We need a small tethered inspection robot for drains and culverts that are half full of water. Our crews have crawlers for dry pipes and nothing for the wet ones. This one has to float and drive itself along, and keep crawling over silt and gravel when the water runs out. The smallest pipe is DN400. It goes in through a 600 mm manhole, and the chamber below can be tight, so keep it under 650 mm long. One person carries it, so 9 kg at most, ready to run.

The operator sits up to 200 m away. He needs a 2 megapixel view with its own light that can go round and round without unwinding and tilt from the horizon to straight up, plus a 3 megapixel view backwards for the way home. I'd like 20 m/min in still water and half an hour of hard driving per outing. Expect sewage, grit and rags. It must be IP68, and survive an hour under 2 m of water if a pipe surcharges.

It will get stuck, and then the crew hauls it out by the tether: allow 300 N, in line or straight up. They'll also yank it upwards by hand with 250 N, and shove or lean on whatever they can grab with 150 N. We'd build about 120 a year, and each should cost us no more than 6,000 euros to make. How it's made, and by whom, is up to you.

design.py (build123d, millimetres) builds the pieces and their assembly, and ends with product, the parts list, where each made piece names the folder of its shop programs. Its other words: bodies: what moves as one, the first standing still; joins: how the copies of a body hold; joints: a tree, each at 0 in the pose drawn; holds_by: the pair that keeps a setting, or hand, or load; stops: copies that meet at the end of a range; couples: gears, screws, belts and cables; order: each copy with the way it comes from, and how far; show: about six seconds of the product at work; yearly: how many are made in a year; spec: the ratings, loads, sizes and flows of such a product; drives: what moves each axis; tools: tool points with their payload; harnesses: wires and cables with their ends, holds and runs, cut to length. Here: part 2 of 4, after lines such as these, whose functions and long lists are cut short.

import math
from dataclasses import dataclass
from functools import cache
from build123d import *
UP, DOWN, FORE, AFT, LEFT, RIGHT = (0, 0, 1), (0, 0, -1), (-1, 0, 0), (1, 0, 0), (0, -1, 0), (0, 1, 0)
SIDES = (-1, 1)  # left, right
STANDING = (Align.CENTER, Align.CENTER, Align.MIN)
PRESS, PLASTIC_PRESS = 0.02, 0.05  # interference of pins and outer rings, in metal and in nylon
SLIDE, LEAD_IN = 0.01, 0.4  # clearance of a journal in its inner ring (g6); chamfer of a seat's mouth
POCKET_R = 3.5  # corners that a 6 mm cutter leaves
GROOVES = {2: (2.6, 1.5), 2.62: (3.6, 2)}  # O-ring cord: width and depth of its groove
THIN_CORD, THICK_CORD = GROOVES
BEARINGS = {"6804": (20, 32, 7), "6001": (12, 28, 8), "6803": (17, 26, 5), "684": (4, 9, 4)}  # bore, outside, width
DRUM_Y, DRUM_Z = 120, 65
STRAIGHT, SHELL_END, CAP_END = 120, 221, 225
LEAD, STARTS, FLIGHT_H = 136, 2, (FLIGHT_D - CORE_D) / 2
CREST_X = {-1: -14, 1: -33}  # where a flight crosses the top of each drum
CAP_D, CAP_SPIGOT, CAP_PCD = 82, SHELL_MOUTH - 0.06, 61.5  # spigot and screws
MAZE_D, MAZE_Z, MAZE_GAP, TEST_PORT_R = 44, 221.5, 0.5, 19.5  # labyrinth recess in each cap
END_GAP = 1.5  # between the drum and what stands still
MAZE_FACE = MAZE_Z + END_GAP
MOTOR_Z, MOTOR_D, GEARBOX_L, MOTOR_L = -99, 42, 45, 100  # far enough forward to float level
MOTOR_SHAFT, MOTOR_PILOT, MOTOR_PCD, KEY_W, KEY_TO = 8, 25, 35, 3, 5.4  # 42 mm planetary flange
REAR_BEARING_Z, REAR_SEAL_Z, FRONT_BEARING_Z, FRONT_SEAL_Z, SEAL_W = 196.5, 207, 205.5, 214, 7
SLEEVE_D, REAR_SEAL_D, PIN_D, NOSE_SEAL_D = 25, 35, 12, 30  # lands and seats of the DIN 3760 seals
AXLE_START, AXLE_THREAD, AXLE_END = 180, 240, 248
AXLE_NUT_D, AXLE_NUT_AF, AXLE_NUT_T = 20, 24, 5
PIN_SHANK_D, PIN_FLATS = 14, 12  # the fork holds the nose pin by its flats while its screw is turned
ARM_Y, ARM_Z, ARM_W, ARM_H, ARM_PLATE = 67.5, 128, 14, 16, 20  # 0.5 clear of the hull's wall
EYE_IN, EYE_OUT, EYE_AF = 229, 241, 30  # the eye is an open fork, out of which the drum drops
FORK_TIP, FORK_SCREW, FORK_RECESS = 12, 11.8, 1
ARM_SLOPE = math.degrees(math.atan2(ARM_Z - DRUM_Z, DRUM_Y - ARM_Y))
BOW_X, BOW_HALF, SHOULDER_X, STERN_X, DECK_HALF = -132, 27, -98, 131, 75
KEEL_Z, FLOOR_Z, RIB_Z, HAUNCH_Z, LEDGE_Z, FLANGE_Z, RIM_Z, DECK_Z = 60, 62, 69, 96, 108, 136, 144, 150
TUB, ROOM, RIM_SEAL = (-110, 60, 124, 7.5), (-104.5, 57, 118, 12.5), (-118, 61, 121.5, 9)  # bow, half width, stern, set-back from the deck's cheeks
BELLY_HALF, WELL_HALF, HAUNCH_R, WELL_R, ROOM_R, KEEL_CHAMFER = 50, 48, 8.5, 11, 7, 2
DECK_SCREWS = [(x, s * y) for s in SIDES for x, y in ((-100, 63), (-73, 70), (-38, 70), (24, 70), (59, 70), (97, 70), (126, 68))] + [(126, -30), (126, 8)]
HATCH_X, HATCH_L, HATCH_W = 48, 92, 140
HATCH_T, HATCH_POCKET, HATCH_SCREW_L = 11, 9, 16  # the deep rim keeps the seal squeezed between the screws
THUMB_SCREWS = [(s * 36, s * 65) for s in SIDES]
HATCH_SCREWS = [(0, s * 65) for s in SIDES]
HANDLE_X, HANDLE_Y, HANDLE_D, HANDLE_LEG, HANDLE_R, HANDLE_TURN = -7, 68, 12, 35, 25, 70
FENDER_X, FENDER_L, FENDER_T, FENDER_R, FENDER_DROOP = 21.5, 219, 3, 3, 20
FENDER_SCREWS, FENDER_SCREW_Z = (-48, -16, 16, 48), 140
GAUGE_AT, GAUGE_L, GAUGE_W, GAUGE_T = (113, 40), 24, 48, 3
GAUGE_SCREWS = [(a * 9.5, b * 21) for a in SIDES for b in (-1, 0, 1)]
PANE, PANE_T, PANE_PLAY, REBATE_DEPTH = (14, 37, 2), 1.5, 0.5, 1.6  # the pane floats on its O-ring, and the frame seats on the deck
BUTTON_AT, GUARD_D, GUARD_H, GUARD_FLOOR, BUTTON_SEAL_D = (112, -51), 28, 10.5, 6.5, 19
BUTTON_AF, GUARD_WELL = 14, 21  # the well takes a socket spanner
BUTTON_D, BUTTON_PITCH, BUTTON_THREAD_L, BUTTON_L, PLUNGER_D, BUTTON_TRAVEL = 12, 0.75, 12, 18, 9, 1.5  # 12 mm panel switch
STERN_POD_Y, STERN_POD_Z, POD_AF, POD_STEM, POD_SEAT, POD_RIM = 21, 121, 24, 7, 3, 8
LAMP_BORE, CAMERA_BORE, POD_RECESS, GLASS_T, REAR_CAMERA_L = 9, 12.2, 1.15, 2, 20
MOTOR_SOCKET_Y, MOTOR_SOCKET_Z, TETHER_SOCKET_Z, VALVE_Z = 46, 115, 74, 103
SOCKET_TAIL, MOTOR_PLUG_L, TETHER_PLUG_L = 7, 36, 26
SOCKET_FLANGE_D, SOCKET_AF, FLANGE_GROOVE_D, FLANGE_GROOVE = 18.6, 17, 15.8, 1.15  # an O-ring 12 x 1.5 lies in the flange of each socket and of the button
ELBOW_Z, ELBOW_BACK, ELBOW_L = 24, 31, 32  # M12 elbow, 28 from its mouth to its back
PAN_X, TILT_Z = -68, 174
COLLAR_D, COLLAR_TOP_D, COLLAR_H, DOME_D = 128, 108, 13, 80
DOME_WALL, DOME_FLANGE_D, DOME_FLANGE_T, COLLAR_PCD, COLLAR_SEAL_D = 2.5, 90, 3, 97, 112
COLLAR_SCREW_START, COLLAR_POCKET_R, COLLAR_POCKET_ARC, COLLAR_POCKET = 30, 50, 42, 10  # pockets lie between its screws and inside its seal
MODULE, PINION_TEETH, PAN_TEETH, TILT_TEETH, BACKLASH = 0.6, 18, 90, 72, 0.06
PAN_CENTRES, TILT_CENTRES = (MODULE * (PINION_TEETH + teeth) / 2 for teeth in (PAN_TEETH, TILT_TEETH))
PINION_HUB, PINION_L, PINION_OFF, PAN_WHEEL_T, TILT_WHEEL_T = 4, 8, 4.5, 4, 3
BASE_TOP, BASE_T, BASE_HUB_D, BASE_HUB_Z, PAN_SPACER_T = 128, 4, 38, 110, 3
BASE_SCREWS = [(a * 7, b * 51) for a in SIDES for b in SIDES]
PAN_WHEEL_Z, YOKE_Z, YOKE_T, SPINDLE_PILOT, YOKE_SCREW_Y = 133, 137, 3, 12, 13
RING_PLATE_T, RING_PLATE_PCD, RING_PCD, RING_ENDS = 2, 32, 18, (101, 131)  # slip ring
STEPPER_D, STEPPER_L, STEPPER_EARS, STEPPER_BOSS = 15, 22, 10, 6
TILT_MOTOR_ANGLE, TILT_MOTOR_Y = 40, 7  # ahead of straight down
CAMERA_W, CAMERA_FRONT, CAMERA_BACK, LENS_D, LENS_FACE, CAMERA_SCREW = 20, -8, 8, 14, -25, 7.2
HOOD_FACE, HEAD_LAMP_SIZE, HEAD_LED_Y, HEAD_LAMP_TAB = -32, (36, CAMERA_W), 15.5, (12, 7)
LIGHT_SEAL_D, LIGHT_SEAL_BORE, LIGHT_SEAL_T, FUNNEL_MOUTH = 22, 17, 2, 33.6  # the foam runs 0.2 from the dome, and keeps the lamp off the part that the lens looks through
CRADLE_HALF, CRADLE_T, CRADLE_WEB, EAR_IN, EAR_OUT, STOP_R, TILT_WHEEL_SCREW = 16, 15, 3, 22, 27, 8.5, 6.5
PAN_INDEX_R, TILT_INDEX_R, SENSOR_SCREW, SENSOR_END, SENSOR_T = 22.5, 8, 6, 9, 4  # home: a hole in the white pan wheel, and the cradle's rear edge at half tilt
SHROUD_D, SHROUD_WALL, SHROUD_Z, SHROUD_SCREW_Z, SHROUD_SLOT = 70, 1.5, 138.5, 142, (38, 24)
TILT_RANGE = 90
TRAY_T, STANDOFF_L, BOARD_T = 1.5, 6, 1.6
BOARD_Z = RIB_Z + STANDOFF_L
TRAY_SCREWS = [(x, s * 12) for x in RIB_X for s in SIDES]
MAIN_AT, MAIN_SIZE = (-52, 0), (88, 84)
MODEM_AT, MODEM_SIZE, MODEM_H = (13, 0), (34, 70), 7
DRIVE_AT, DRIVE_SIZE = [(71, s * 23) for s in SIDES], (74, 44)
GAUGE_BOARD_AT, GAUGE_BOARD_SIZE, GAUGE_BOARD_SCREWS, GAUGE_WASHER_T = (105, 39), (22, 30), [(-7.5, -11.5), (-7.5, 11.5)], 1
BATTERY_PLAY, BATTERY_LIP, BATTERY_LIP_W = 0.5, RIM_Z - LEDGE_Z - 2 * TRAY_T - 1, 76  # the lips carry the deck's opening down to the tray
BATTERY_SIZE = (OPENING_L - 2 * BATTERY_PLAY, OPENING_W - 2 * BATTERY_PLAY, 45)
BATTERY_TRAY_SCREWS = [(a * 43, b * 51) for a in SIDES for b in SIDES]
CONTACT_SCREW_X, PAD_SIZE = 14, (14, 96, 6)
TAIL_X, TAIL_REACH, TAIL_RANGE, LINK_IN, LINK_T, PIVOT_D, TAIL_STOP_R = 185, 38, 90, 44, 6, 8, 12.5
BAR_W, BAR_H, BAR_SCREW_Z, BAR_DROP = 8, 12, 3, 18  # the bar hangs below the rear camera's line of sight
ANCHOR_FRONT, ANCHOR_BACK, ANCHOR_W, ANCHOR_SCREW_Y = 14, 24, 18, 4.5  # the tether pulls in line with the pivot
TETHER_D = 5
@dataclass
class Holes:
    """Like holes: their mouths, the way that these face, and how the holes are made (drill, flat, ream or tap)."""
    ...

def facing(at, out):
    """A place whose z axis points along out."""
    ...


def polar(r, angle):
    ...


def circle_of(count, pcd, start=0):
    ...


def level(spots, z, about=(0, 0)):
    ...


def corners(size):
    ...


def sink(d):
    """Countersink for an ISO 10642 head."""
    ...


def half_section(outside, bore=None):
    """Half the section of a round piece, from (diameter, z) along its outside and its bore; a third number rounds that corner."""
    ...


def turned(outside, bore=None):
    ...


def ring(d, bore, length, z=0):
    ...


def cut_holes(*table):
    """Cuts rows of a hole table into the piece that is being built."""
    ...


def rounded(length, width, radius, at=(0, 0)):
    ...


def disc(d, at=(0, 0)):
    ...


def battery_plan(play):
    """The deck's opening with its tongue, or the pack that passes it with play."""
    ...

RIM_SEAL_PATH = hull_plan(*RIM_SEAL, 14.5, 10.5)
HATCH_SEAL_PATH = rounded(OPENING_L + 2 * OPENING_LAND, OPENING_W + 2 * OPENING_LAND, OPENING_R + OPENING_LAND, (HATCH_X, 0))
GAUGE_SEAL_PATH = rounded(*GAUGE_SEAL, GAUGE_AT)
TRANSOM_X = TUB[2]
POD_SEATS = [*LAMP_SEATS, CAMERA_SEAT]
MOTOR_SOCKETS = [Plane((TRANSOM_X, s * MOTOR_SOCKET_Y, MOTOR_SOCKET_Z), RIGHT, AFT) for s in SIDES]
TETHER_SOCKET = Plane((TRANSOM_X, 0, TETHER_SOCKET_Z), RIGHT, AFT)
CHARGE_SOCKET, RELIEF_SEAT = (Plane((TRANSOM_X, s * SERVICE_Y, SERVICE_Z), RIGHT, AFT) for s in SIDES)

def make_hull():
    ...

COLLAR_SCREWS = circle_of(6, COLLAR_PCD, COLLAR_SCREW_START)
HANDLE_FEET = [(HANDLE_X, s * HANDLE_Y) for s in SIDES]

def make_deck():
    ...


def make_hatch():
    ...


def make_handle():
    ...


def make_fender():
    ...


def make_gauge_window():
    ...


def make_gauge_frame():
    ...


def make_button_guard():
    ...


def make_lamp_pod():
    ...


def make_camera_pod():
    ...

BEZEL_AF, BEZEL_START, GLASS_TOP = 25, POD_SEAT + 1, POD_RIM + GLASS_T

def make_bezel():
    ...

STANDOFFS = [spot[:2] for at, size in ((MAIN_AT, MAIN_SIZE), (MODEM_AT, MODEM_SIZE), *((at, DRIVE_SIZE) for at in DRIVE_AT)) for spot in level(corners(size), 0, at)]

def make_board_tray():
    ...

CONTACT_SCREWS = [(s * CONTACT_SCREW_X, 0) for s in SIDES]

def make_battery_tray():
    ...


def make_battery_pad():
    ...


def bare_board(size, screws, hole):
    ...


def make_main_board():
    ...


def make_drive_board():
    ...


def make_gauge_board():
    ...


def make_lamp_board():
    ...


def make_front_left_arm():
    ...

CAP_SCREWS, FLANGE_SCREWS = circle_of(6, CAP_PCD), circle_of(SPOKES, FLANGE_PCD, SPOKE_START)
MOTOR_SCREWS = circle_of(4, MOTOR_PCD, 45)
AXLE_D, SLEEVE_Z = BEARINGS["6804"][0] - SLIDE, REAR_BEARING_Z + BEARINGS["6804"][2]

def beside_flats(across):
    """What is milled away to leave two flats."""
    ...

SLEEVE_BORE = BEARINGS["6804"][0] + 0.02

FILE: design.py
SEAL_SLEEVE = ([(23, SLEEVE_Z), (SLEEVE_D, SLEEVE_Z + 2.5), (SLEEVE_D, EYE_IN - LEAD_IN), (SLEEVE_D - LEAD_IN, EYE_IN)],
               [(SLEEVE_BORE + 2 * LEAD_IN, SLEEVE_Z), (SLEEVE_BORE, SLEEVE_Z + 1), (SLEEVE_BORE, EYE_IN)])


def make_seal_sleeve():
    """The hard, plunge-ground land of the rear seals. The axle's nut clamps it between the bearing and the fork."""
    with BuildPart() as sleeve:
        revolve(half_section(*SEAL_SLEEVE), Axis.Z)
    return sleeve.part


SPIGOT_Z = SHELL_END - 4


def cap_outside(hub_d, start):
    return [(hub_d - 1, start), (hub_d, start + 0.5), (hub_d, SPIGOT_Z), (CAP_SPIGOT - 1.2, SPIGOT_Z), (CAP_SPIGOT, SPIGOT_Z + 0.6), (CAP_SPIGOT, SHELL_END),
            (CAP_D, SHELL_END), (CAP_D, CAP_END - 0.4), (CAP_D - 0.8, CAP_END)]


def cap_mouth(seal_d, start):
    return [(seal_d, start), (seal_d, MAZE_Z - 0.5), (seal_d + 0.6, MAZE_Z), (MAZE_D, MAZE_Z), (MAZE_D, CAP_END)]


REAR_SEAT, NOSE_SEAT = BEARINGS["6804"][1] - PRESS, BEARINGS["6001"][1] - PRESS
REAR_CAP = (cap_outside(39, REAR_BEARING_Z - 3),
            [(33, REAR_BEARING_Z - 3), (REAR_SEAT, REAR_BEARING_Z - 2.5), (REAR_SEAT, REAR_BEARING_Z - 1.3), (33.7, REAR_BEARING_Z - 1.3), (33.7, REAR_BEARING_Z), (REAR_SEAT, REAR_BEARING_Z),  # DIN 472 groove
             (REAR_SEAT, SLEEVE_Z), (29, SLEEVE_Z), (29, REAR_SEAL_Z), *cap_mouth(REAR_SEAL_D, REAR_SEAL_Z)])
FRONT_CAP = (cap_outside(34, FRONT_BEARING_Z - 6),  # blind: what passes the nose's seal reaches only the bearing
             [(0, FRONT_BEARING_Z - 6), (0, FRONT_BEARING_Z - 3.5), (24, FRONT_BEARING_Z - 3.5), (24, FRONT_BEARING_Z), (NOSE_SEAT, FRONT_BEARING_Z),  # seat of the 6001 bearing
              (NOSE_SEAT, FRONT_SEAL_Z), *cap_mouth(NOSE_SEAL_D, FRONT_SEAL_Z)])
CAP_HOLES = [Holes("drill", 3.4, CAP_END - SHELL_END, level(CAP_SCREWS, CAP_END), sink=sink(3))]
TEST_PORT = Holes("tap", 4, MAZE_Z - SPIGOT_Z, [(0, TEST_PORT_R, MAZE_Z)])  # the finished drum is leak-tested through it


def make_rear_cap():
    with BuildPart() as cap:
        revolve(half_section(*REAR_CAP), Axis.Z)
        cut_holes(*CAP_HOLES)
    return cap.part


def make_front_cap():
    with BuildPart() as cap:
        revolve(half_section(*FRONT_CAP), Axis.Z)
        cut_holes(*CAP_HOLES, TEST_PORT)
    return cap.part


WASHER_Z = EYE_OUT - FORK_RECESS
PIN_END = WASHER_Z - 0.5
NOSE_PIN = ([(PIN_D - 1.6, FRONT_BEARING_Z - 2), (PIN_D - SLIDE, FRONT_BEARING_Z - 0.5), (PIN_D - SLIDE, MAZE_FACE - 1), (PIN_D - 0.6, MAZE_FACE - 1), (PIN_D - 0.6, MAZE_FACE),  # hard and plunge-ground, with a relief
             (SLEEVE_D, MAZE_FACE), (SLEEVE_D, EYE_IN - LEAD_IN), (SLEEVE_D - LEAD_IN, EYE_IN), (PIN_SHANK_D, EYE_IN), (PIN_SHANK_D, PIN_END - 0.5), (PIN_SHANK_D - 1, PIN_END)], None)
NOSE_PIN_THREAD = Holes("tap", 6, 12.5, [(0, 0, PIN_END)], through=False)


def make_nose_pin():
    with BuildPart() as pin:
        revolve(half_section(*NOSE_PIN), Axis.Z)
        extrude(Pos(0, 0, EYE_IN) * beside_flats(PIN_FLATS), PIN_END - EYE_IN, mode=Mode.SUBTRACT)
        cut_holes(NOSE_PIN_THREAD)
    return pin.part


LABYRINTH = ([(MAZE_D - 2 * MAZE_GAP, MAZE_FACE), (MAZE_D - 2 * MAZE_GAP, CAP_END + END_GAP), (56, CAP_END + END_GAP), (56, EYE_IN - 1), (54, EYE_IN)],
             [(SLEEVE_D + 2 * LEAD_IN, MAZE_FACE), (SLEEVE_D - 0.08, MAZE_FACE + 0.6), (SLEEVE_D - 0.08, EYE_IN)])  # pressed onto the sleeve or the pin's collar


def make_labyrinth_ring():
    with BuildPart() as labyrinth:
        revolve(half_section(*LABYRINTH), Axis.Z)
    return labyrinth.part


# ---------------------------------------------------------------- camera head
DOME_SEAL_Z = DOME_FLANGE_T + GROOVES[THIN_CORD][1]
COLLAR = ([(COLLAR_D, 0), (COLLAR_D, 3, 3), (COLLAR_TOP_D, COLLAR_H, 3), (DOME_D + 8, COLLAR_H)],
          [(DOME_FLANGE_D + 0.4, 0), (DOME_FLANGE_D + 0.4, DOME_FLANGE_T), (DOME_D + 5.2, DOME_FLANGE_T), (DOME_D + 5.2, DOME_SEAL_Z), (DOME_D + 0.6, DOME_SEAL_Z), (DOME_D + 0.6, COLLAR_H - 3.7)])
COLLAR_HOLES = [Holes("tap", 3, 7, level(COLLAR_SCREWS, 0), DOWN, through=False)]


def collar_pockets():
    with BuildSketch() as pockets:
        with PolarLocations(0, len(COLLAR_SCREWS)):
            SlotArc(Edge.make_circle(COLLAR_POCKET_R, Plane.XY, -COLLAR_POCKET_ARC / 2, COLLAR_POCKET_ARC / 2), 2 * POCKET_R)
    return pockets.sketch


def make_collar():
    with BuildPart() as collar:
        revolve(half_section(*COLLAR), Axis.Z)
        extrude(collar_pockets(), COLLAR_POCKET, UP, mode=Mode.SUBTRACT)
        cut_holes(*COLLAR_HOLES)
    return collar.part


def tip_d(teeth):
    return MODULE * (teeth + 2)


def spur(teeth):
    """Involute teeth of 20 degrees, the first centred on +x."""
    pitch = MODULE * teeth / 2
    base, root, tip = pitch * math.cos(math.radians(20)), pitch - 1.25 * MODULE, pitch + MODULE
    involute = lambda r: math.sqrt((r / base) ** 2 - 1) - math.acos(base / r)
    half = lambda r: math.degrees((math.pi * MODULE / 2 - BACKLASH) / (2 * pitch) + involute(pitch) - involute(max(r, base)))
    start, edges = max(base, root), []
    for middle in (360 * k / teeth for k in range(teeth)):
        for s in SIDES:
            edges.append(Edge.make_three_point_arc(*[polar(r, middle + s * half(r)) for r in (start, pitch, tip)]))
            if root < base:
                edges.append(Edge.make_line(*[polar(r, middle + s * half(r)) for r in (root, base)]))
        edges.append(Edge.make_three_point_arc(*[polar(tip, middle + s * half(tip)) for s in (-1, 0, 1)]))
        edges.append(Edge.make_line(polar(root, middle + half(root)), polar(root, middle + 360 / teeth - half(root))))
    return Face(Wire(edges))


PINION = ([(9, 0), (9, PINION_HUB), (tip_d(PINION_TEETH), PINION_HUB), (tip_d(PINION_TEETH), PINION_L)], [(3, 0), (3, PINION_L)])
PINION_HOLES = [Holes("tap", 2, 4, [(4.5, 0, PINION_HUB / 2)], AFT)]


def make_pinion():
    with BuildPart() as pinion:
        extrude(disc(PINION[0][0][0]), PINION_HUB)
        extrude(Pos(0, 0, PINION_HUB) * spur(PINION_TEETH), PINION_L - PINION_HUB, UP)
        Hole(1.5)
        cut_holes(*PINION_HOLES)
    return pinion.part


YOKE_SCREWS = [(0, s * YOKE_SCREW_Y) for s in SIDES]
PAN_WHEEL_HOLES = [Holes("drill", 3.2, PAN_WHEEL_T, level([*YOKE_SCREWS, (0, -PAN_INDEX_R)], PAN_WHEEL_T))]  # two screws and the index hole
TILT_WHEEL_HOLES = [Holes("drill", 2.2, TILT_WHEEL_T, [(0, s * TILT_WHEEL_SCREW, TILT_WHEEL_T) for s in SIDES])]


def make_pan_wheel():
    with BuildPart() as wheel:
        extrude(spur(PAN_TEETH), PAN_WHEEL_T, UP)
        Hole(SPINDLE_PILOT / 2)
        cut_holes(*PAN_WHEEL_HOLES)
    return wheel.part


def make_tilt_wheel():
    with BuildPart() as wheel:
        extrude(spur(TILT_TEETH), TILT_WHEEL_T, UP)
        Hole(2)
        cut_holes(*TILT_WHEEL_HOLES)
    return wheel.part


# One bore takes both 6803 bearings: the slip ring plate keeps them, each behind a spacer, under its shoulder.
PAN_SEAT, PAN_BEARING_W = BEARINGS["6803"][1:]  # H7
PAN_BEARING_Z = [BASE_HUB_Z + PAN_SPACER_T + k * (PAN_BEARING_W + PAN_SPACER_T) for k in range(2)]
PAN_SHOULDER_Z = PAN_BEARING_Z[1] + PAN_BEARING_W
PAN_SPACER = ([(25.9, -PAN_SPACER_T), (25.9, 0)], [(24.3, -PAN_SPACER_T), (24.3, 0)])
RING_PLATE_SCREWS, RING_SCREWS = circle_of(3, RING_PLATE_PCD, 60), circle_of(3, RING_PCD)
PAN_MOTOR_SCREWS = [(PAN_CENTRES, s * STEPPER_EARS) for s in SIDES]
PAN_BASE_HOLES = [
    Holes("drill", 3.4, BASE_TOP - LEDGE_Z, level(BASE_SCREWS, BASE_TOP)),
    Holes("drill", 2.4, BASE_T, level([*PAN_MOTOR_SCREWS, (SENSOR_SCREW, -PAN_INDEX_R)], BASE_TOP)),
    Holes("ream", STEPPER_BOSS, BASE_T, [(PAN_CENTRES, 0, BASE_TOP)]),
    Holes("tap", 2, 5, level(RING_PLATE_SCREWS, BASE_HUB_Z), DOWN, through=False)]


def pan_base_blank():
    with BuildPart() as base:
        with BuildSketch(Plane.XY.offset(BASE_TOP)) as plan:
            RectangleRounded(22, 2 * ROOM[1] - 1, 2)
            Circle(BASE_HUB_D / 2)
            with Locations((PAN_CENTRES / 2 + 4, 0)):
                RectangleRounded(PAN_CENTRES + 8, 28, 4)
            fillet(plan.vertices().filter_by(lambda v: abs(math.hypot(v.X, v.Y) - BASE_HUB_D / 2) < 0.01 and v.X < -1 and abs(v.Y) > 1), 6.5)
            with Locations((11, 0)):
                Rectangle(13, 41)
            with Locations((17.5, 20.5), (17.5, -20.5)):
                Circle(6.5, mode=Mode.SUBTRACT)
        extrude(amount=-BASE_T)
        extrude(Pos(0, 0, BASE_HUB_Z) * disc(BASE_HUB_D), BASE_TOP - BASE_HUB_Z)
        with BuildSketch(Plane.XY.offset(LEDGE_Z)):
            with Locations(*[(0, s * (ROOM[1] - 5.5)) for s in SIDES]):
                RectangleRounded(22, 10, 2)
        extrude(amount=BASE_TOP - LEDGE_Z)
        revolve(half_section([(PAN_SEAT + 2 * LEAD_IN, BASE_HUB_Z), (PAN_SEAT, BASE_HUB_Z + LEAD_IN), (PAN_SEAT, PAN_SHOULDER_Z), (23.5, PAN_SHOULDER_Z), (23.5, BASE_TOP)]), Axis.Z, mode=Mode.SUBTRACT)
    return base.part


def make_pan_base():
    with BuildPart() as base:
        add(pan_base_blank())
        cut_holes(*PAN_BASE_HOLES)
    return base.part


def make_pan_spacer():
    with BuildPart() as spacer:
        revolve(half_section(*PAN_SPACER), Axis.Z)
    return spacer.part


YOKE_TOP = YOKE_Z + YOKE_T
SPINDLE_D, SPINDLE_END = BEARINGS["6803"][0] + PRESS / 2, BASE_HUB_Z + 0.5  # m5
SPINDLE = ([(16, SPINDLE_END), (SPINDLE_D, SPINDLE_END + 0.5), (SPINDLE_D, PAN_BEARING_Z[0] - 1.1), (16.2, PAN_BEARING_Z[0] - 1.1), (16.2, PAN_BEARING_Z[0]), (SPINDLE_D, PAN_BEARING_Z[0]),  # DIN 471 groove
            (SPINDLE_D, PAN_SHOULDER_Z), (19.5, PAN_SHOULDER_Z), (19.5, BASE_TOP + 1), (33, BASE_TOP + 1), (33, PAN_WHEEL_Z), (SPINDLE_PILOT - 0.05, PAN_WHEEL_Z), (SPINDLE_PILOT - 0.05, YOKE_TOP - 0.5), (SPINDLE_PILOT - 1, YOKE_TOP)],
           [(13.5, SPINDLE_END), (13.5, BASE_TOP - 1), (5.1, BASE_TOP - 1), (5.1, RING_ENDS[1]), (9, RING_ENDS[1]), (9, YOKE_TOP)])
SPINDLE_HOLES = [Holes("tap", 3, 4, level(YOKE_SCREWS, PAN_WHEEL_Z))]


def make_pan_spindle():
    with BuildPart() as spindle:
        revolve(half_section(*SPINDLE), Axis.Z)
        cut_holes(*SPINDLE_HOLES)
    return spindle.part


# Seats in the pan base and the yoke, about the pan axis; a stepper's x axis points away from the wheel that it drives.
TILT_AWAY = Vector(-math.sin(math.radians(TILT_MOTOR_ANGLE)), 0, -math.cos(math.radians(TILT_MOTOR_ANGLE)))
TILT_MOTOR_SEAT = Plane(Vector(0, TILT_MOTOR_Y, TILT_Z) + TILT_AWAY * TILT_CENTRES, TILT_AWAY, RIGHT)
PAN_MOTOR_SEAT = Plane((PAN_CENTRES, 0, BASE_TOP - BASE_T), AFT, UP)
PAN_SENSOR_SEAT = Plane((0, -PAN_INDEX_R, BASE_TOP), AFT, UP)
TILT_SENSOR_SEAT = Plane((0, -EAR_IN, TILT_Z - TILT_INDEX_R), DOWN, RIGHT)
SHROUD_BORE = SHROUD_D - 2 * SHROUD_WALL
YOKE_SEATS = [*[Holes("ream", 9 - PLASTIC_PRESS, 4, [(0, s * EAR_OUT, TILT_Z)], (0, s, 0), through=False, sink=9.6) for s in SIDES],  # 684 bearings
              Holes("ream", STEPPER_BOSS, BASE_T, [TILT_MOTOR_SEAT.offset(BASE_T).origin], RIGHT)]


def make_yoke():
    motor = TILT_MOTOR_SEAT.origin
    with BuildPart() as yoke:
        with BuildSketch(Plane.XZ.offset(EAR_IN), Plane.XZ.offset(-EAR_OUT)):
            with Locations((0, TILT_Z)):
                Circle(12)
                Rectangle(14, TILT_Z - YOKE_Z, align=(Align.CENTER, Align.MAX))
        extrude(amount=EAR_OUT - EAR_IN)
        with BuildSketch(Plane.YZ):  # buttresses, which take the shroud's screws
            Polygon((EAR_OUT, YOKE_Z), (SHROUD_D / 2, YOKE_Z), (SHROUD_D / 2, SHROUD_SCREW_Z + 1), (EAR_OUT, SHROUD_SCREW_Z + 10), align=None)
            mirror(about=Plane.YZ)
        extrude(amount=4, both=True)
        extrude(disc(SHROUD_BORE - 0.1), 2 * TILT_Z, mode=Mode.INTERSECT)
        revolve(half_section([(SHROUD_D, YOKE_Z), (SHROUD_D, SHROUD_Z), (SHROUD_BORE - 0.4, SHROUD_Z), (SHROUD_BORE - 0.4, YOKE_TOP)], [(SPINDLE_PILOT + 0.3, YOKE_Z), (SPINDLE_PILOT + 0.3, YOKE_TOP)]), Axis.Z)
        with BuildSketch(Plane.XZ.offset(-TILT_MOTOR_Y)):  # the tilt motor's wall
            with Locations((motor.X, motor.Z)):
                SlotCenterToCenter(2 * STEPPER_EARS, 6.5, rotation=-TILT_MOTOR_ANGLE)
                Circle(5.5)
            Polygon((motor.X - 10.5, YOKE_Z), (motor.X + 10.5, YOKE_Z), (motor.X + 10.5, motor.Z - 7), (motor.X - 10.5, motor.Z + 7), align=None)
        extrude(amount=-BASE_T)
        with BuildSketch(Plane.XZ.offset(EAR_IN)):  # the stop pin runs in this slot
            SlotArc(Edge.make_circle(STOP_R, Plane((0, TILT_Z, 0)), 135 - TILT_RANGE, 135), 2.6)
        extrude(amount=EAR_OUT - EAR_IN, mode=Mode.SUBTRACT)
        cut_holes(*YOKE_SEATS,
                  Holes("drill", 7.6, 2 * EAR_OUT, [(0, EAR_OUT, TILT_Z)], RIGHT),
                  Holes("drill", 3.4, YOKE_T, level(YOKE_SCREWS, YOKE_TOP)),
                  Holes("drill", 2.4, BASE_T, [TILT_MOTOR_SEAT.from_local_coords((0, s * STEPPER_EARS, BASE_T)) for s in SIDES], RIGHT),
                  Holes("drill", 2.4, EAR_OUT - EAR_IN, [TILT_SENSOR_SEAT.from_local_coords((SENSOR_SCREW, 0, 0))], RIGHT),
                  *[Holes("drill", 1.7, 8, [(0, s * SHROUD_D / 2, SHROUD_SCREW_Z)], (0, s, 0)) for s in SIDES])
    return yoke.part


def cupola(d, foot):
    """Half the section of a hemisphere about the tilt axis, on a skirt that reaches down to foot."""
    with BuildSketch(Plane.XZ) as half:
        with BuildLine():
            Polyline((0, TILT_Z + d / 2), (0, foot), (d / 2, foot), (d / 2, TILT_Z))
            CenterArc((0, TILT_Z), d / 2, 0, 90)
        make_face()
    return half.sketch


def make_shroud():
    with BuildPart() as shroud:
        revolve(cupola(SHROUD_D, SHROUD_Z), Axis.Z)
        revolve(cupola(SHROUD_BORE, SHROUD_Z), Axis.Z, mode=Mode.SUBTRACT)
        with Locations((0, 0, TILT_Z)):  # lens and lamp look through this slot, from the horizon to the zenith
            Box(SHROUD_D, SHROUD_SLOT[0], SHROUD_D, align=(Align.MAX, Align.CENTER, Align.MIN), mode=Mode.SUBTRACT)
        for way in (FORE, UP):
            extrude(Plane((0, 0, TILT_Z), RIGHT, way) * rounded(*SHROUD_SLOT, 6), SHROUD_D, mode=Mode.SUBTRACT)
        cut_holes(*[Holes("drill", 2.4, 3, [(0, s * SHROUD_D / 2, SHROUD_SCREW_Z)], (0, s, 0)) for s in SIDES])
    return shroud.part


STOP_PIN_AT = polar(STOP_R, 135)
CAMERA_SCREWS = [(s * CAMERA_SCREW, s * CAMERA_SCREW) for s in SIDES]
CRADLE_FRONT = CAMERA_FRONT - CRADLE_T
CRADLE_HOLES = [
    Holes("drill", LENS_D + 0.2, CRADLE_T, [(CRADLE_FRONT, 0, 0)], FORE),
    Holes("drill", 2.2, CRADLE_T, [(CRADLE_FRONT, y, z) for y, z in CAMERA_SCREWS], FORE),
    Holes("flat", 4, CRADLE_T - CRADLE_WEB, [(CRADLE_FRONT, y, z) for y, z in CAMERA_SCREWS], FORE, through=False),
    *[Holes("tap", 3, 6, [(0, s * CRADLE_HALF, 0)], (0, s, 0)) for s in SIDES],
    Holes("tap", 2, 6, [(0, CRADLE_HALF, s * TILT_WHEEL_SCREW) for s in SIDES], RIGHT),
    Holes("ream", 2 - PRESS, 6, [(STOP_PIN_AT[0], -CRADLE_HALF, STOP_PIN_AT[1])], LEFT)]


def cradle_blank():
    with BuildPart() as cradle:
        with BuildSketch():
            with Locations((CRADLE_FRONT, 0)):
                RectangleRounded(CRADLE_T + 14, 2 * CRADLE_HALF, 1, align=(Align.MIN, Align.CENTER))
            with Locations((CAMERA_FRONT, 0)):
                RectangleRounded(20, CAMERA_W + 2, 3.2, align=(Align.MIN, Align.CENTER), mode=Mode.SUBTRACT)
        extrude(amount=CAMERA_W / 2, both=True)
    return cradle.part


def make_cradle():
    with BuildPart() as cradle:
        add(cradle_blank())
        cut_holes(*CRADLE_HOLES)
    return cradle.part


FUNNEL_START = -HOOD_FACE - 5
FUNNEL = ([(LENS_D + 2.6, FUNNEL_START), (LENS_D + 2.6, FUNNEL_START + 3), (LIGHT_SEAL_D, FUNNEL_MOUTH - 1), (LIGHT_SEAL_D, FUNNEL_MOUTH)],
          [(LENS_D + 1, FUNNEL_START), (LENS_D + 0.2, FUNNEL_START + LEAD_IN), (LENS_D + 0.2, -HOOD_FACE), (LENS_D - 1, -HOOD_FACE), (LENS_D - 1, 0.5 - HOOD_FACE), (LIGHT_SEAL_BORE - 1, FUNNEL_MOUTH)])


def make_lens_funnel():
    """It is pushed home on the lens's hood, and carries the light seal out to the dome."""
    with BuildPart() as funnel:
        revolve(half_section(*FUNNEL), Axis.Z)
    return funnel.part


def make_light_seal():
    with BuildPart() as seal:
        extrude(disc(LIGHT_SEAL_D), LIGHT_SEAL_T)
        Hole(LIGHT_SEAL_BORE / 2)
    return seal.part


JOURNAL = EAR_OUT - CRADLE_HALF
TRUNNION_THREAD, TRUNNION_HEAD, TRUNNION_SLOT = 5, 2.5, 1
TRUNNION = ([(2.3, -TRUNNION_THREAD), (3, 0.35 - TRUNNION_THREAD), (3, -1), (2.3, -1), (2.3, 0), (4 - SLIDE, 0), (4 - SLIDE, JOURNAL), (5.4, JOURNAL), (5.4, JOURNAL + TRUNNION_HEAD)], None)


def make_trunnion():
    with BuildPart() as trunnion:
        revolve(half_section(*TRUNNION), Axis.Z)
        with Locations((0, 0, JOURNAL + TRUNNION_HEAD)):
            Box(6, TRUNNION_SLOT, 2 * TRUNNION_SLOT, mode=Mode.SUBTRACT)
    return trunnion.part


RING_PLATE_HOLES = [Holes("tap", 2, RING_PLATE_T, level(RING_SCREWS, RING_PLATE_T))]


def slip_ring_plate_outline():
    with BuildSketch() as outline:
        Circle(BASE_HUB_D / 2 + 0.5)
        Circle(6.4, mode=Mode.SUBTRACT)
        with Locations(*RING_PLATE_SCREWS):
            Circle(1.2, mode=Mode.SUBTRACT)
    return outline.sketch


def make_slip_ring_plate():
    with BuildPart() as plate:
        extrude(slip_ring_plate_outline(), RING_PLATE_T)
        cut_holes(*RING_PLATE_HOLES)
    return plate.part


# ---------------------------------------------------------------- tail; its links and anchor are drawn about the pivot
LINK_HOLES = [Holes("ream", PIVOT_D, LINK_T, [(0, 0, LINK_T)]), Holes("drill", 3.2, LINK_T, [(TAIL_REACH, s * BAR_SCREW_Z - BAR_DROP, LINK_T) for s in SIDES])]


def tail_link_blank():
    with BuildPart() as link:
        with BuildSketch() as outline:
            Circle(TAIL_STOP_R + 2)
            SlotCenterPoint((TAIL_REACH / 2, -BAR_DROP / 2), (TAIL_REACH, -BAR_DROP), BAR_H + 2)
            fillet(outline.vertices().filter_by(lambda v: 0 < v.X < TAIL_STOP_R + 2 - 1e-6), 6)
            SlotArc(Edge.make_circle(TAIL_STOP_R, Plane.XY, 180.5 - TAIL_RANGE, 179.5), PIVOT_D + 0.2, mode=Mode.SUBTRACT)  # the stop runs here
        extrude(amount=LINK_T)
    return link.part


def make_tail_link():
    with BuildPart() as link:
        add(tail_link_blank())
        cut_holes(*LINK_HOLES)
    return link.part


STUB_L = ARM_Y - ARM_W / 2 - LINK_IN
STUB_COLLAR = STUB_L - LINK_T - 0.2
TAIL_STUB = ([(12, 0), (12, STUB_COLLAR), (PIVOT_D - 0.08, STUB_COLLAR), (PIVOT_D - 0.08, STUB_L - 0.5), (PIVOT_D - 1, STUB_L)], None)
TAIL_STUB_THREAD = Holes("tap", 5, STUB_L, [(0, 0, 0)], DOWN)


def make_tail_stub():
    with BuildPart() as stub:
        revolve(half_section(*TAIL_STUB), Axis.Z)
        cut_holes(TAIL_STUB_THREAD)
    return stub.part


TAIL_BAR_HOLES = [Holes("drill", 4.5, BAR_W, [(BAR_W / 2, s * ANCHOR_SCREW_Y, 0) for s in SIDES], AFT),
                  *[Holes("tap", 3, 7.5, [(0, s * LINK_IN, a * BAR_SCREW_Z) for a in SIDES], (0, s, 0), through=False) for s in SIDES]]


def make_tail_bar():
    with BuildPart() as bar:
        Box(BAR_W, 2 * LINK_IN, BAR_H)
        cut_holes(*TAIL_BAR_HOLES)
    return bar.part


BAR_FRONT = TAIL_REACH - BAR_W / 2
ANCHOR_HOLES = [Holes("tap", 12, ANCHOR_BACK - ANCHOR_FRONT, [(ANCHOR_FRONT, 0, 0)], FORE, fine=1.5),  # M12 x 1.5 gland
                Holes("tap", 4, 9.5, [(BAR_FRONT, s * ANCHOR_SCREW_Y, -BAR_DROP) for s in SIDES], AFT, through=False)]


def tether_anchor_blank():
    top, instep, sole = ANCHOR_W / 2, BAR_H / 2 - BAR_DROP, -BAR_H / 2 - BAR_DROP
    with BuildPart() as anchor:
        with BuildSketch(Plane.XZ) as side:
            Polygon((ANCHOR_FRONT, top), (ANCHOR_FRONT, instep), (ANCHOR_FRONT + 7, sole), (BAR_FRONT, sole), (BAR_FRONT, instep), (ANCHOR_BACK, instep), (ANCHOR_BACK, top), align=None)
            fillet(side.vertices().filter_by(lambda v: v.X < BAR_FRONT - 1 and v.Y < top - 1), 3.2)
            fillet(side.vertices().group_by(Axis.Y)[-1], 1.5)
        extrude(amount=ANCHOR_W / 2, both=True)
    return anchor.part


def make_tether_anchor():
    with BuildPart() as anchor:
        add(tether_anchor_blank())
        cut_holes(*ANCHOR_HOLES)
    return anchor.part


# ---------------------------------------------------------------- bought parts
HEADS = {"ISO4762": {2: (3.8, 2, 1.5), 3: (5.5, 3, 2.5), 4: (7, 4, 3), 5: (8.5, 5, 4), 6: (10, 6, 5)},  # across, high, key
         "ISO7380": {3: (5.7, 1.65, 2), 4: (7.6, 2.2, 2.5), 5: (9.5, 2.75, 3)},
         "ISO10642": {3: (sink(3), 0, 2), 4: (sink(4), 0, 2.5)},
         "ISO4026": {2: (2, 0, 0.9), 4: (4, 0, 2)},
         "TAPPING": {2.2: (4.2, 1.8, 1.3)}}
SCREWS = {"Deck screw": ("ISO10642", 3, 12), "Collar screw": ("ISO10642", 3, 12), "Handle screw": ("ISO10642", 4, 16), "Hatch screw": ("ISO7380", 3, HATCH_SCREW_L),
          "Window screw": ("ISO4762", 2, 6), "Gauge screw": ("ISO4762", 2, 6), "Fender screw": ("ISO7380", 3, 8), "Arm screw": ("ISO4762", 5, 12),
          "Fairing screw": ("ISO7380", 3, 10), "Cap screw": ("ISO10642", 3, 10), "Bulkhead screw": ("ISO7380", 3, 8), "Motor screw": ("ISO7380", 4, 16),
          "Tube screw": ("ISO7380", 3, 6), "Hub set screw": ("ISO4026", 4, 4), "Nose screw": ("ISO4762", 6, 12), "Tray screw": ("ISO7380", 3, 6),
          "Board screw": ("ISO7380", 3, 6), "Contact screw": ("ISO7380", 3, 6), "Base screw": ("ISO4762", 3, 25), "Yoke screw": ("ISO7380", 3, 10),
          "Stepper screw": ("ISO4762", 2, 6), "Sensor screw": ("ISO4762", 2, 8), "Ring plate screw": ("ISO4762", 2, 6), "Slip ring screw": ("ISO4762", 2, 4),
          "Camera screw": ("ISO4762", 2, 6), "Wheel screw": ("ISO4762", 2, 6), "Pinion set screw": ("ISO4026", 2, 3), "Shroud screw": ("TAPPING", 2.2, 6.5),
          "Stub screw": ("ISO7380", 5, 25), "Bar screw": ("ISO7380", 3, 12), "Anchor screw": ("ISO7380", 4, 16)}


def screw(standard, d, length):
    across, high, key = HEADS[standard][d]
    head = {"ISO4762": [(d, 0), (across, 0), (across, 0.9 * high), (0.9 * across, high)], "ISO4026": [(d, 0)], "ISO10642": [(d, (d - across) / 2), (across, 0)]}
    dome = [(d, 0), (across, 0), (across, 0.15 * high), (0.8 * across, 0.7 * high, across / 2), (0.45 * across, high)]
    with BuildPart() as piece:
        revolve(half_section([(0.76 * d, -length), (d, 0.12 * d - length), *head.get(standard, dome)]), Axis.Z)
        with BuildSketch(Plane.XY.offset(high)):
            RegularPolygon(key / 2, 6, major_radius=False)
        extrude(amount=-0.4 * d, mode=Mode.SUBTRACT)
    return piece.part


def make_thumb_screw():
    with BuildPart() as piece:
        revolve(half_section([(2.3, -HATCH_SCREW_L), (3, 0.4 - HATCH_SCREW_L), (3, 0), (6, 0), (6, 5), (12, 5), (12, 7.2), (11.4, 7.5)]), Axis.Z)
        with PolarLocations(6.2, 30):
            Cylinder(0.45, 8, align=STANDING, mode=Mode.SUBTRACT)
    return piece.part


def dowel(d, length):
    return turned([(0.8 * d, 0), (d, 0.1 * d), (d, length - 0.1 * d), (0.8 * d, length)])

def make_axle_nut():
    with BuildPart() as nut:
        with BuildSketch():
            RegularPolygon(AXLE_NUT_AF / 2, 6, major_radius=False)
            Circle(AXLE_NUT_D / 2, mode=Mode.SUBTRACT)
        extrude(amount=AXLE_NUT_T)
    return nut.part


def bearing_rings(name):
    bore, outside, width = BEARINGS[name]
    between = bore + 0.32 * (outside - bore)
    return ring(between, bore, width), ring(outside, between + 0.4, width)


def lip_seal(shaft, outside):
    """Its open side and sprung lip face the water, at +z; a second lip stands behind."""
    return turned([(outside - 0.8, 0), (outside, 0.6), (outside, SEAL_W), (outside - 2.6, SEAL_W), (outside - 2.6, 2), (shaft + 4.2, 2), (shaft + 4.2, SEAL_W - 0.5)],
                  [(shaft + 2.6, 0), (shaft - 0.1, 0.4), (shaft + 2.6, 2), (shaft - 0.3, 5), (shaft + 2.6, SEAL_W - 0.5)])


def circlip(groove_d, width, lug, thickness):
    """For a shaft."""
    r = groove_d / 2
    with BuildPart() as clip:
        with BuildSketch():
            Circle(r + width)
            Circle(r, mode=Mode.SUBTRACT)
            with PolarLocations(r + lug / 2, 2, -110, 80):
                Circle(lug / 2 - 0.2)
                Circle(lug / 5, mode=Mode.SUBTRACT)
            Polygon((0, 0), polar(2 * r, -103), polar(2 * r, -77), align=None, mode=Mode.SUBTRACT)
        extrude(amount=thickness)
    return clip.part


def spiral_circlip(groove_d, width, thickness):
    """For a bore. Its two flat turns have no lugs, and so clear the inner ring of a thin bearing and the shoulder behind it."""
    with BuildPart() as clip:
        add(ring(groove_d, groove_d - 2 * width, thickness))
        with Locations((-width, -groove_d / 2, 0), (width, -groove_d / 2, thickness)):
            Box(width, 3 * width, thickness, mode=Mode.SUBTRACT)  # the ends of the turns
    return clip.part


def o_ring(bore, cord):
    with BuildPart() as seal:
        Torus((bore + cord) / 2, cord / 2)
    return seal.part


def laid_o_ring(path, cord):
    """An O-ring as it lies in a groove that isn't round."""
    rim = path.face().outer_wire()
    with BuildPart() as seal:
        with BuildSketch(Plane(rim @ 0, UP, rim % 0)):
            Circle(cord / 2)
        sweep(path=rim)
    return seal.part


def make_drum_gearbox():
    with BuildPart() as gearbox:
        revolve(half_section([(MOTOR_PILOT - 0.04, -2), (MOTOR_PILOT - 0.04, 0), (MOTOR_D, 0), (MOTOR_D, GEARBOX_L)], [(MOTOR_SHAFT + 0.1, -2), (MOTOR_SHAFT + 0.1, 12), (0, 12), (0, GEARBOX_L)]), Axis.Z)
        cut_holes(Holes("tap", 4, 9, level(MOTOR_SCREWS, 0), DOWN))
    return gearbox.part


MOTOR_LEADS = GEARBOX_L + MOTOR_L + 3


def make_drum_motor():
    end = GEARBOX_L + MOTOR_L
    return turned([(MOTOR_D - 1, GEARBOX_L), (MOTOR_D, GEARBOX_L + 0.5), (MOTOR_D, end - 12), (MOTOR_D - 3, end - 12), (MOTOR_D - 3, end, 1.5), (11, end), (10, MOTOR_LEADS)])


def make_drum_motor_shaft():
    with BuildPart() as shaft:
        revolve(half_section([(MOTOR_SHAFT - 1, -25), (MOTOR_SHAFT - 0.02, -24.5), (MOTOR_SHAFT - 0.02, 11.9)]), Axis.Z)
        with BuildSketch(Plane.YZ):
            with Locations((0, -17)):
                SlotOverall(14, KEY_W - 0.02, rotation=90)
        extrude(amount=KEY_TO - 0.2)
    return shaft.part


STEPPER_LEADS = (STEPPER_D / 2 + 1, 0, 5 - STEPPER_L)


def make_stepper():
    with BuildPart() as stepper:
        with BuildSketch():
            SlotCenterToCenter(2 * STEPPER_EARS, 5, rotation=90)
        extrude(amount=-2)
        revolve(half_section([(STEPPER_D, -STEPPER_L), (STEPPER_D, -11.5), (STEPPER_D - 1, -11), (STEPPER_D, -10.5), (STEPPER_D, 0), (STEPPER_BOSS - 0.04, 0), (STEPPER_BOSS - 0.04, 2)]), Axis.Z)
        with Locations(STEPPER_LEADS):
            Box(3, 6, 5, align=(Align.MAX, Align.CENTER, Align.CENTER))
        cut_holes(Holes("tap", 2, 2, [(0, s * STEPPER_EARS, 0) for s in SIDES]), Holes("flat", 3.06, 7, [(0, 0, 2)]))
    return stepper.part


def make_stepper_shaft():
    with BuildPart() as shaft:
        revolve(half_section([(2.98, -4.9), (2.98, 11.7), (2.4, 12)]), Axis.Z)
        with Locations((2, 0, 4)):
            Box(2, 4, 9, align=STANDING, mode=Mode.SUBTRACT)
    return shaft.part


def make_home_sensor():
    with BuildPart() as sensor:
        extrude(rounded(SENSOR_END + 3, 6, 1, ((SENSOR_END - 3) / 2, 0)), SENSOR_T)
        cut_holes(Holes("tap", 2, SENSOR_T, [(SENSOR_SCREW, 0, SENSOR_T)]), Holes("flat", 1.6, 0.5, [(0, s * 1.1, SENSOR_T) for s in SIDES]))
    return sensor.part


RING_FLANGE_Z = BASE_HUB_Z - RING_PLATE_T - 2


def make_slip_ring_stator():
    with BuildPart() as stator:
        revolve(half_section([(12.5, RING_ENDS[0]), (12.5, RING_FLANGE_Z), (24, RING_FLANGE_Z), (24, RING_FLANGE_Z + 2), (12.5, RING_FLANGE_Z + 2), (12.5, RING_ENDS[1] - 5)],
                             [(0, RING_ENDS[0]), (0, RING_ENDS[1] - 15), (5.1, RING_ENDS[1] - 15), (5.1, RING_ENDS[1] - 5)]), Axis.Z)
        cut_holes(Holes("drill", 2.3, 2, level(RING_SCREWS, RING_FLANGE_Z), DOWN))
    return stator.part


def make_slip_ring_rotor():
    return turned([(5, RING_ENDS[1] - 14.9), (5, RING_ENDS[1])])


def make_main_camera():
    with BuildPart() as camera:
        with BuildSketch():
            RectangleRounded(CAMERA_BACK - CAMERA_FRONT, CAMERA_W, 2.2)
        extrude(amount=CAMERA_W / 2, both=True)
        with Locations(facing((0, 0, 0), FORE)):
            add(turned([(LENS_D, -CAMERA_FRONT), (LENS_D, 13), (12, 13), (12, 19), (LENS_D, 19), (LENS_D, -HOOD_FACE), (LENS_D - 1, -HOOD_FACE), (6, -LENS_FACE)]))
        with Locations((CAMERA_BACK, 0, 0)):
            Box(5.2, 7.2, 3, mode=Mode.SUBTRACT)  # JST SH socket
        cut_holes(Holes("tap", 2, 5, [(CAMERA_FRONT, y, z) for y, z in CAMERA_SCREWS], FORE))
    return camera.part


def make_rear_camera():
    return turned([(12, -REAR_CAMERA_L), (12, POD_SEAT), (15, POD_SEAT), (15, POD_RIM - 0.3), (9, POD_RIM - 0.3), (6, POD_RIM - 1.5)])


def make_dome():
    with BuildPart() as dome:
        revolve(cupola(DOME_D, DECK_Z), Axis.Z)
        extrude(Pos(0, 0, DECK_Z) * disc(DOME_FLANGE_D), DOME_FLANGE_T)
        revolve(cupola(DOME_D - 2 * DOME_WALL, DECK_Z), Axis.Z, mode=Mode.SUBTRACT)
    return dome.part


def make_pod_glass():
    return turned([(20.7, POD_RIM), (20.7, GLASS_TOP)])


def fitting(outside, across_flats, high):
    """A turned body with a hexagon that stands on its seat."""
    with BuildPart() as body:
        revolve(half_section(outside), Axis.Z)
        with BuildSketch():
            RegularPolygon(across_flats / 2, 6, major_radius=False)
        extrude(amount=high)
    return body.part


SEAL_FLANGE = [(12, FLANGE_GROOVE), (FLANGE_GROOVE_D, FLANGE_GROOVE), (FLANGE_GROOVE_D, 0), (SOCKET_FLANGE_D, 0)]
BUTTON_HEAD = GUARD_H - GUARD_FLOOR


def make_power_button():
    block = BUTTON_D - 2
    with BuildPart() as body:
        revolve(half_section([(block, -BUTTON_L), (block, -BUTTON_THREAD_L), (BUTTON_D, -BUTTON_THREAD_L), *SEAL_FLANGE, (SOCKET_FLANGE_D, BUTTON_HEAD / 2)]), Axis.Z)
        with BuildSketch(Plane.XY.offset(BUTTON_HEAD / 2)):
            RegularPolygon(BUTTON_AF / 2, 6, major_radius=False)
        extrude(amount=BUTTON_HEAD / 2)
        extrude(disc(PLUNGER_D + 0.2), BUTTON_HEAD, mode=Mode.SUBTRACT)
    return body.part


def make_button_plunger():
    return turned([(PLUNGER_D, BUTTON_TRAVEL + 0.1), (PLUNGER_D, BUTTON_HEAD, 0.3)])


def make_fill_valve():
    return fitting([(8, -7), (8, 5), (10, 5), (10, 15, 2)], 12, 4)


def make_relief_valve():
    return fitting([(10, -7), (10, 6), (13, 6), (13, 11, 1.5)], 14, 4)


def make_socket():
    with BuildPart() as socket:
        revolve(half_section([(12, -SOCKET_TAIL), *SEAL_FLANGE, (SOCKET_FLANGE_D, 2.8), (12, 2.8), (12, 9), (9.6, 9), (9.6, 3)]), Axis.Z)
        with BuildSketch():
            RegularPolygon(SOCKET_AF / 2, 6, major_radius=False)
        extrude(amount=2 * SOCKET_TAIL, both=True, mode=Mode.INTERSECT)
    return socket.part


COUPLING, COUPLING_BORE = [(14, 3), (15, 3.5), (15, 10.5), (14, 11)], [(12, 3), (12, 9), (0, 9)]


def straight_plug(length, cable):
    return turned([*COUPLING, (13, 11), (13, 0.65 * length), (cable + 2.5, length)], [*COUPLING_BORE, (0, length)])


def make_socket_cap():
    return turned([*COUPLING, (13, 12)], [*COUPLING_BORE, (0, 12)])


def make_elbow_plug():
    with BuildPart() as plug:
        revolve(half_section([*COUPLING, (13, 11), (13, ELBOW_BACK, 4)], [*COUPLING_BORE, (0, ELBOW_BACK)]), Axis.Z)
        with Locations(facing((0, 0, ELBOW_Z), FORE)):
            add(turned([(11, 0), (11, 16), (9, ELBOW_L)]))
    return plug.part


def make_strain_relief():
    turns = [(d - 0.45 * k, z + 3.6 * k) for k in range(6) for d, z in ((10.2, 16.4), (10.2, 17.6), (13, 17.6), (13, 20))]
    with BuildPart() as relief:
        revolve(half_section([(12, -9), (12, 0), (14, 0), (14, 14.5), (12, 16.4), *turns]), Axis.Z)
        for z, high in ((0, 3.5), (6, 7)):
            with BuildSketch(Plane.XY.offset(z)):
                RegularPolygon(7.5, 6, major_radius=False)
            extrude(amount=high)
        Hole(TETHER_D / 2)
    return relief.part


CONTACT_SIZE, CONTACT_TAIL = (36, 10, 6), 8


def make_battery():
    """Three 21700 cells lie nested along x in each end; contacts, protection board and grip lie between them."""
    with BuildPart() as battery:
        extrude(battery_plan(BATTERY_PLAY), BATTERY_SIZE[2])
        fillet(battery.edges().group_by(Axis.Z)[0], 3)
        Box(CONTACT_SIZE[0] + 1, CONTACT_SIZE[1] + 1, CONTACT_SIZE[2] + 0.5, align=STANDING, mode=Mode.SUBTRACT)
        with GridLocations(10, 0, 2, 1):
            Box(7, 1, CONTACT_SIZE[2] + 7, align=STANDING, mode=Mode.SUBTRACT)
        chamfer([edge for face in battery.faces().filter_by(Plane.XY) for mouth in face.inner_wires() for edge in mouth.edges()], 1)  # they find the block and its blades
        with Locations((0, 0, BATTERY_SIZE[2])):  # a well for two fingers, and the bar that they hook under
            Box(62, 36, 38, mode=Mode.SUBTRACT)
            Box(10, 36, 4, align=(Align.CENTER, Align.CENTER, Align.MAX))
    return battery.part


def make_contact_block():
    with BuildPart() as block:
        Box(*CONTACT_SIZE, align=STANDING)
        Box(16, 7, CONTACT_TAIL, align=(Align.CENTER, Align.CENTER, Align.MAX))
        with GridLocations(10, 0, 2, 1):
            Box(6, 1, CONTACT_SIZE[2] + 6, align=STANDING)
        cut_holes(Holes("tap", 3, CONTACT_SIZE[2], level(CONTACT_SCREWS, 0), DOWN))
    return block.part


MODEM_PORTS = {"host": ((-11, -10), 4), "front": ((-11, 10), 6), "line": ((11, -10), 2), "rear": ((11, 10), 6)}  # JST GH sockets: place, pins


def make_modem():
    with BuildPart() as modem:
        add(bare_board(MODEM_SIZE, corners(MODEM_SIZE), 3.2))
        Box(13, 48, MODEM_H - 1, align=STANDING)
        for at, pins in MODEM_PORTS.values():
            with Locations((*at, MODEM_H)):
                Box(5.6, 1.25 * pins + 3, MODEM_H, align=(Align.CENTER, Align.CENTER, Align.MAX))
                Box(4.4, 1.25 * pins + 1.6, 6.2, mode=Mode.SUBTRACT)
    return modem.part


def make_tie_mount():
    with BuildPart() as mount:
        extrude(rounded(12.5, 12.5, 1), 1)
        Box(4, 8, 3.4, align=STANDING)
        with Locations((0, 0, 1.7)):
            Box(2.8, 8, 1.4, mode=Mode.SUBTRACT)
    return mount.part


# ---------------------------------------------------------------- places
def down_arm(side):
    y, z = polar(1, -ARM_SLOPE)
    return Vector(0, side * y, z)


def arm_place(side, end):
    return Plane((0, side * ARM_Y, ARM_Z), (end, 0, 0), Vector(end, 0, 0).cross(down_arm(side))).location


def drum_place(side):
    return Plane((0, side * DRUM_Y, DRUM_Z), UP, AFT).location * Rot(0, 0, -side * 360 * CREST_X[side] / LEAD)


def up(z):
    return Pos(0, 0, z)


FLIP = Rot(180, 0, 0)
DRUMS = [drum_place(s) for s in SIDES]
DRUM_ENDS = [drum * turn for drum in DRUMS for turn in (FLIP, Rot())]
FLIGHTS = [[drum * turn * Rot(0, 0, 360 * k / STARTS) for turn in (FLIP, Rot()) for k in range(STARTS)] for drum in DRUMS]
NOSES, STERNS = ([Plane((0, s * DRUM_Y, DRUM_Z), down_arm(s), way).location for s in SIDES] for way in (FORE, AFT))
PODS = [seat.location for seat in POD_SEATS]
PAN, TILT, TAIL, HATCH, BAY = Pos(PAN_X, 0, 0), Pos(PAN_X, 0, TILT_Z), Pos(TAIL_X, 0, ARM_Z), Pos(HATCH_X, 0, DECK_Z), Pos(HATCH_X, 0, LEDGE_Z)
BUTTON, STERN_SOCKETS = Pos(*BUTTON_AT, DECK_Z + GUARD_FLOOR), [seat.location for seat in (*MOTOR_SOCKETS, TETHER_SOCKET, CHARGE_SOCKET)]
STEPPERS = [PAN * PAN_MOTOR_SEAT.location, PAN * TILT_MOTOR_SEAT.location]
PINIONS = [stepper * Rot(0, 0, 180 / PINION_TEETH) for stepper in STEPPERS]  # a gap faces the wheel's tooth
SENSORS = [PAN * PAN_SENSOR_SEAT.location, PAN * TILT_SENSOR_SEAT.location]
TIE_MOUNTS = [Plane((x, s * WELL_HALF, z), AFT, (0, -s, 0)) for s, z, row in ((-1, 98, (8, 76)), (1, 98, (8, 76)), (-1, 88, (23, 90))) for x in row]
GAUGE_BOARD_Z = RIM_Z - GAUGE_WASHER_T - BOARD_T
THIN_SEAL_Z, THICK_SEAL_Z = (-depth / 2 for _, depth in GROOVES.values())  # an O-ring's middle, from the grooved face

if __name__ == "__main__":
    screws = {name: screw(*size) for name, size in SCREWS.items()}
    (rear_inner, rear_outer), (nose_inner, nose_outer), (pan_inner, pan_outer), (tilt_inner, tilt_outer) = map(bearing_rings, BEARINGS)
    socket, pod_seal, flange_seal = make_socket(), o_ring(16, 1.5), o_ring(12, 1.5)

    def at(places, piece, shift=Pos()):
        return [place * shift * piece for place in places]

    def spots(places, points, out=UP):
        return [place * facing(point, out) for place in places for point in points]

    def mouths(places, table):
        return [place * facing(point, row.out) for place in places for row in table for point in row.spots]

    assembly = Compound(children=[
        Pos() * make_hull(),  # Hull-1
        up(RIM_Z + THICK_SEAL_Z) * laid_o_ring(RIM_SEAL_PATH, THICK_CORD),  # Deck seal-1
        up(RIM_Z) * make_deck(),  # Deck-1
        *at(spots([Pos()], level(DECK_SCREWS, DECK_Z)), screws["Deck screw"]),  # Deck screw
        up(DECK_Z + THIN_SEAL_Z) * laid_o_ring(HATCH_SEAL_PATH, THIN_CORD),  # Hatch seal-1
        HATCH * make_hatch(),  # Hatch-1
        HATCH * up(HATCH_POCKET - PAD_SIZE[2]) * make_battery_pad(),  # Battery pad-1
        *at(spots([HATCH], level(THUMB_SCREWS, HATCH_T)), make_thumb_screw()),  # Thumb screw
        *at(spots([HATCH], level(HATCH_SCREWS, HATCH_T)), screws["Hatch screw"]),  # Hatch screw
        Pos(HANDLE_X, 0, DECK_Z) * make_handle(),  # Handle-1
        *at(spots([Pos()], level(HANDLE_FEET, RIM_Z), DOWN), screws["Handle screw"]),  # Handle screw
        *at([Pos(FENDER_X, s * DECK_HALF, DECK_Z) * Rot(0, 0, 90 - 90 * s) for s in SIDES], make_fender()),  # Fender
        *at([facing((FENDER_X + x, s * (DECK_HALF + FENDER_T), FENDER_SCREW_Z), (0, s, 0)) for s in SIDES for x in FENDER_SCREWS], screws["Fender screw"]),  # Fender screw
        up(DECK_Z + THIN_SEAL_Z) * laid_o_ring(GAUGE_SEAL_PATH, THIN_CORD),  # Window seal-1
        Pos(*GAUGE_AT, DECK_Z + REBATE_DEPTH - PANE_T) * make_gauge_window(),  # Gauge window-1
        Pos(*GAUGE_AT, DECK_Z) * make_gauge_frame(),  # Gauge frame-1
        *at(spots([Pos(*GAUGE_AT)], level(GAUGE_SCREWS, DECK_Z + GAUGE_T)), screws["Window screw"]),  # Window screw
        Pos(*GAUGE_BOARD_AT, GAUGE_BOARD_Z) * make_gauge_board(),  # Gauge board-1
        *at(spots([Pos(*GAUGE_BOARD_AT)], level(GAUGE_BOARD_SCREWS, RIM_Z), DOWN), ring(5, 2.2, GAUGE_WASHER_T)),  # Gauge washer
        *at(spots([Pos(*GAUGE_BOARD_AT)], level(GAUGE_BOARD_SCREWS, GAUGE_BOARD_Z), DOWN), screws["Gauge screw"]),  # Gauge screw
        Pos(*BUTTON_AT, DECK_Z + THIN_SEAL_Z) * o_ring(BUTTON_SEAL_D - THIN_CORD, THIN_CORD),  # Button seal-1
        Pos(*BUTTON_AT, DECK_Z) * make_button_guard(),  # Button guard-1
        BUTTON * make_power_button(),  # Power button-1
        BUTTON * make_button_plunger(),  # Button plunger-1
        *at([*STERN_SOCKETS, *(stern * up(AXLE_END) for stern in STERNS), BUTTON], flange_seal, up(FLANGE_GROOVE / 2)),  # Flange seal

        *at(PODS[:-1], make_lamp_pod()),  # Lamp pod
        PODS[-1] * make_camera_pod(),  # Camera pod-1
        *at(PODS[:-1], make_lamp_board(), up(POD_SEAT)),  # Lamp board
        PODS[-1] * make_rear_camera(),  # Rear camera-1
        *at(PODS, pod_seal, up(-0.5)),  # Pod seal
        *at(PODS, pod_seal, up(POD_RIM - POD_RECESS / 2)),  # Glass seal
        *at(PODS, make_pod_glass()),  # Pod glass
        *at(PODS, make_bezel()),  # Bezel
        *at([seat.location for seat in MOTOR_SOCKETS], socket),  # Hull socket
        *at([seat.location for seat in MOTOR_SOCKETS], straight_plug(MOTOR_PLUG_L, 6)),  # Motor plug
        TETHER_SOCKET.location * socket,  # Tether socket-1
        TETHER_SOCKET.location * straight_plug(TETHER_PLUG_L, TETHER_D),  # Tether plug-1
        facing((TRANSOM_X, 0, VALVE_Z), AFT) * make_fill_valve(),  # Fill valve-1
        RELIEF_SEAT.location * make_relief_valve(),  # Relief valve-1
        CHARGE_SOCKET.location * socket,  # Charge socket-1
        CHARGE_SOCKET.location * make_socket_cap(),  # Socket cap-1

        up(RIB_Z) * make_board_tray(),  # Board tray-1
        *at(spots([Pos()], level(STANDOFFS, RIB_Z)), ring(4.2, 3, STANDOFF_L)),  # Standoff
        *at(spots([Pos()], level(TRAY_SCREWS, RIB_Z + TRAY_T)) + spots([BAY], level(BATTERY_TRAY_SCREWS, TRAY_T)), screws["Tray screw"]),  # Tray screw
        Pos(*MAIN_AT, BOARD_Z) * make_main_board(),  # Main board-1
        Pos(*MODEM_AT, BOARD_Z) * make_modem(),  # Modem-1
        *at([Pos(*place, BOARD_Z) for place in DRIVE_AT], make_drive_board()),  # Drive board
        *at(spots([Pos()], level(STANDOFFS, BOARD_Z + BOARD_T)), screws["Board screw"]),  # Board screw
        *at([seat.location for seat in TIE_MOUNTS], make_tie_mount()),  # Tie mount
        BAY * make_battery_tray(),  # Battery tray-1
        BAY * up(TRAY_T) * make_contact_block(),  # Contact block-1
        *at(spots([BAY], level(CONTACT_SCREWS, 0), DOWN), screws["Contact screw"]),  # Contact screw
        BAY * up(TRAY_T) * make_battery(),  # Battery-1

        arm_place(-1, -1) * make_front_left_arm(),  # Front left arm-1
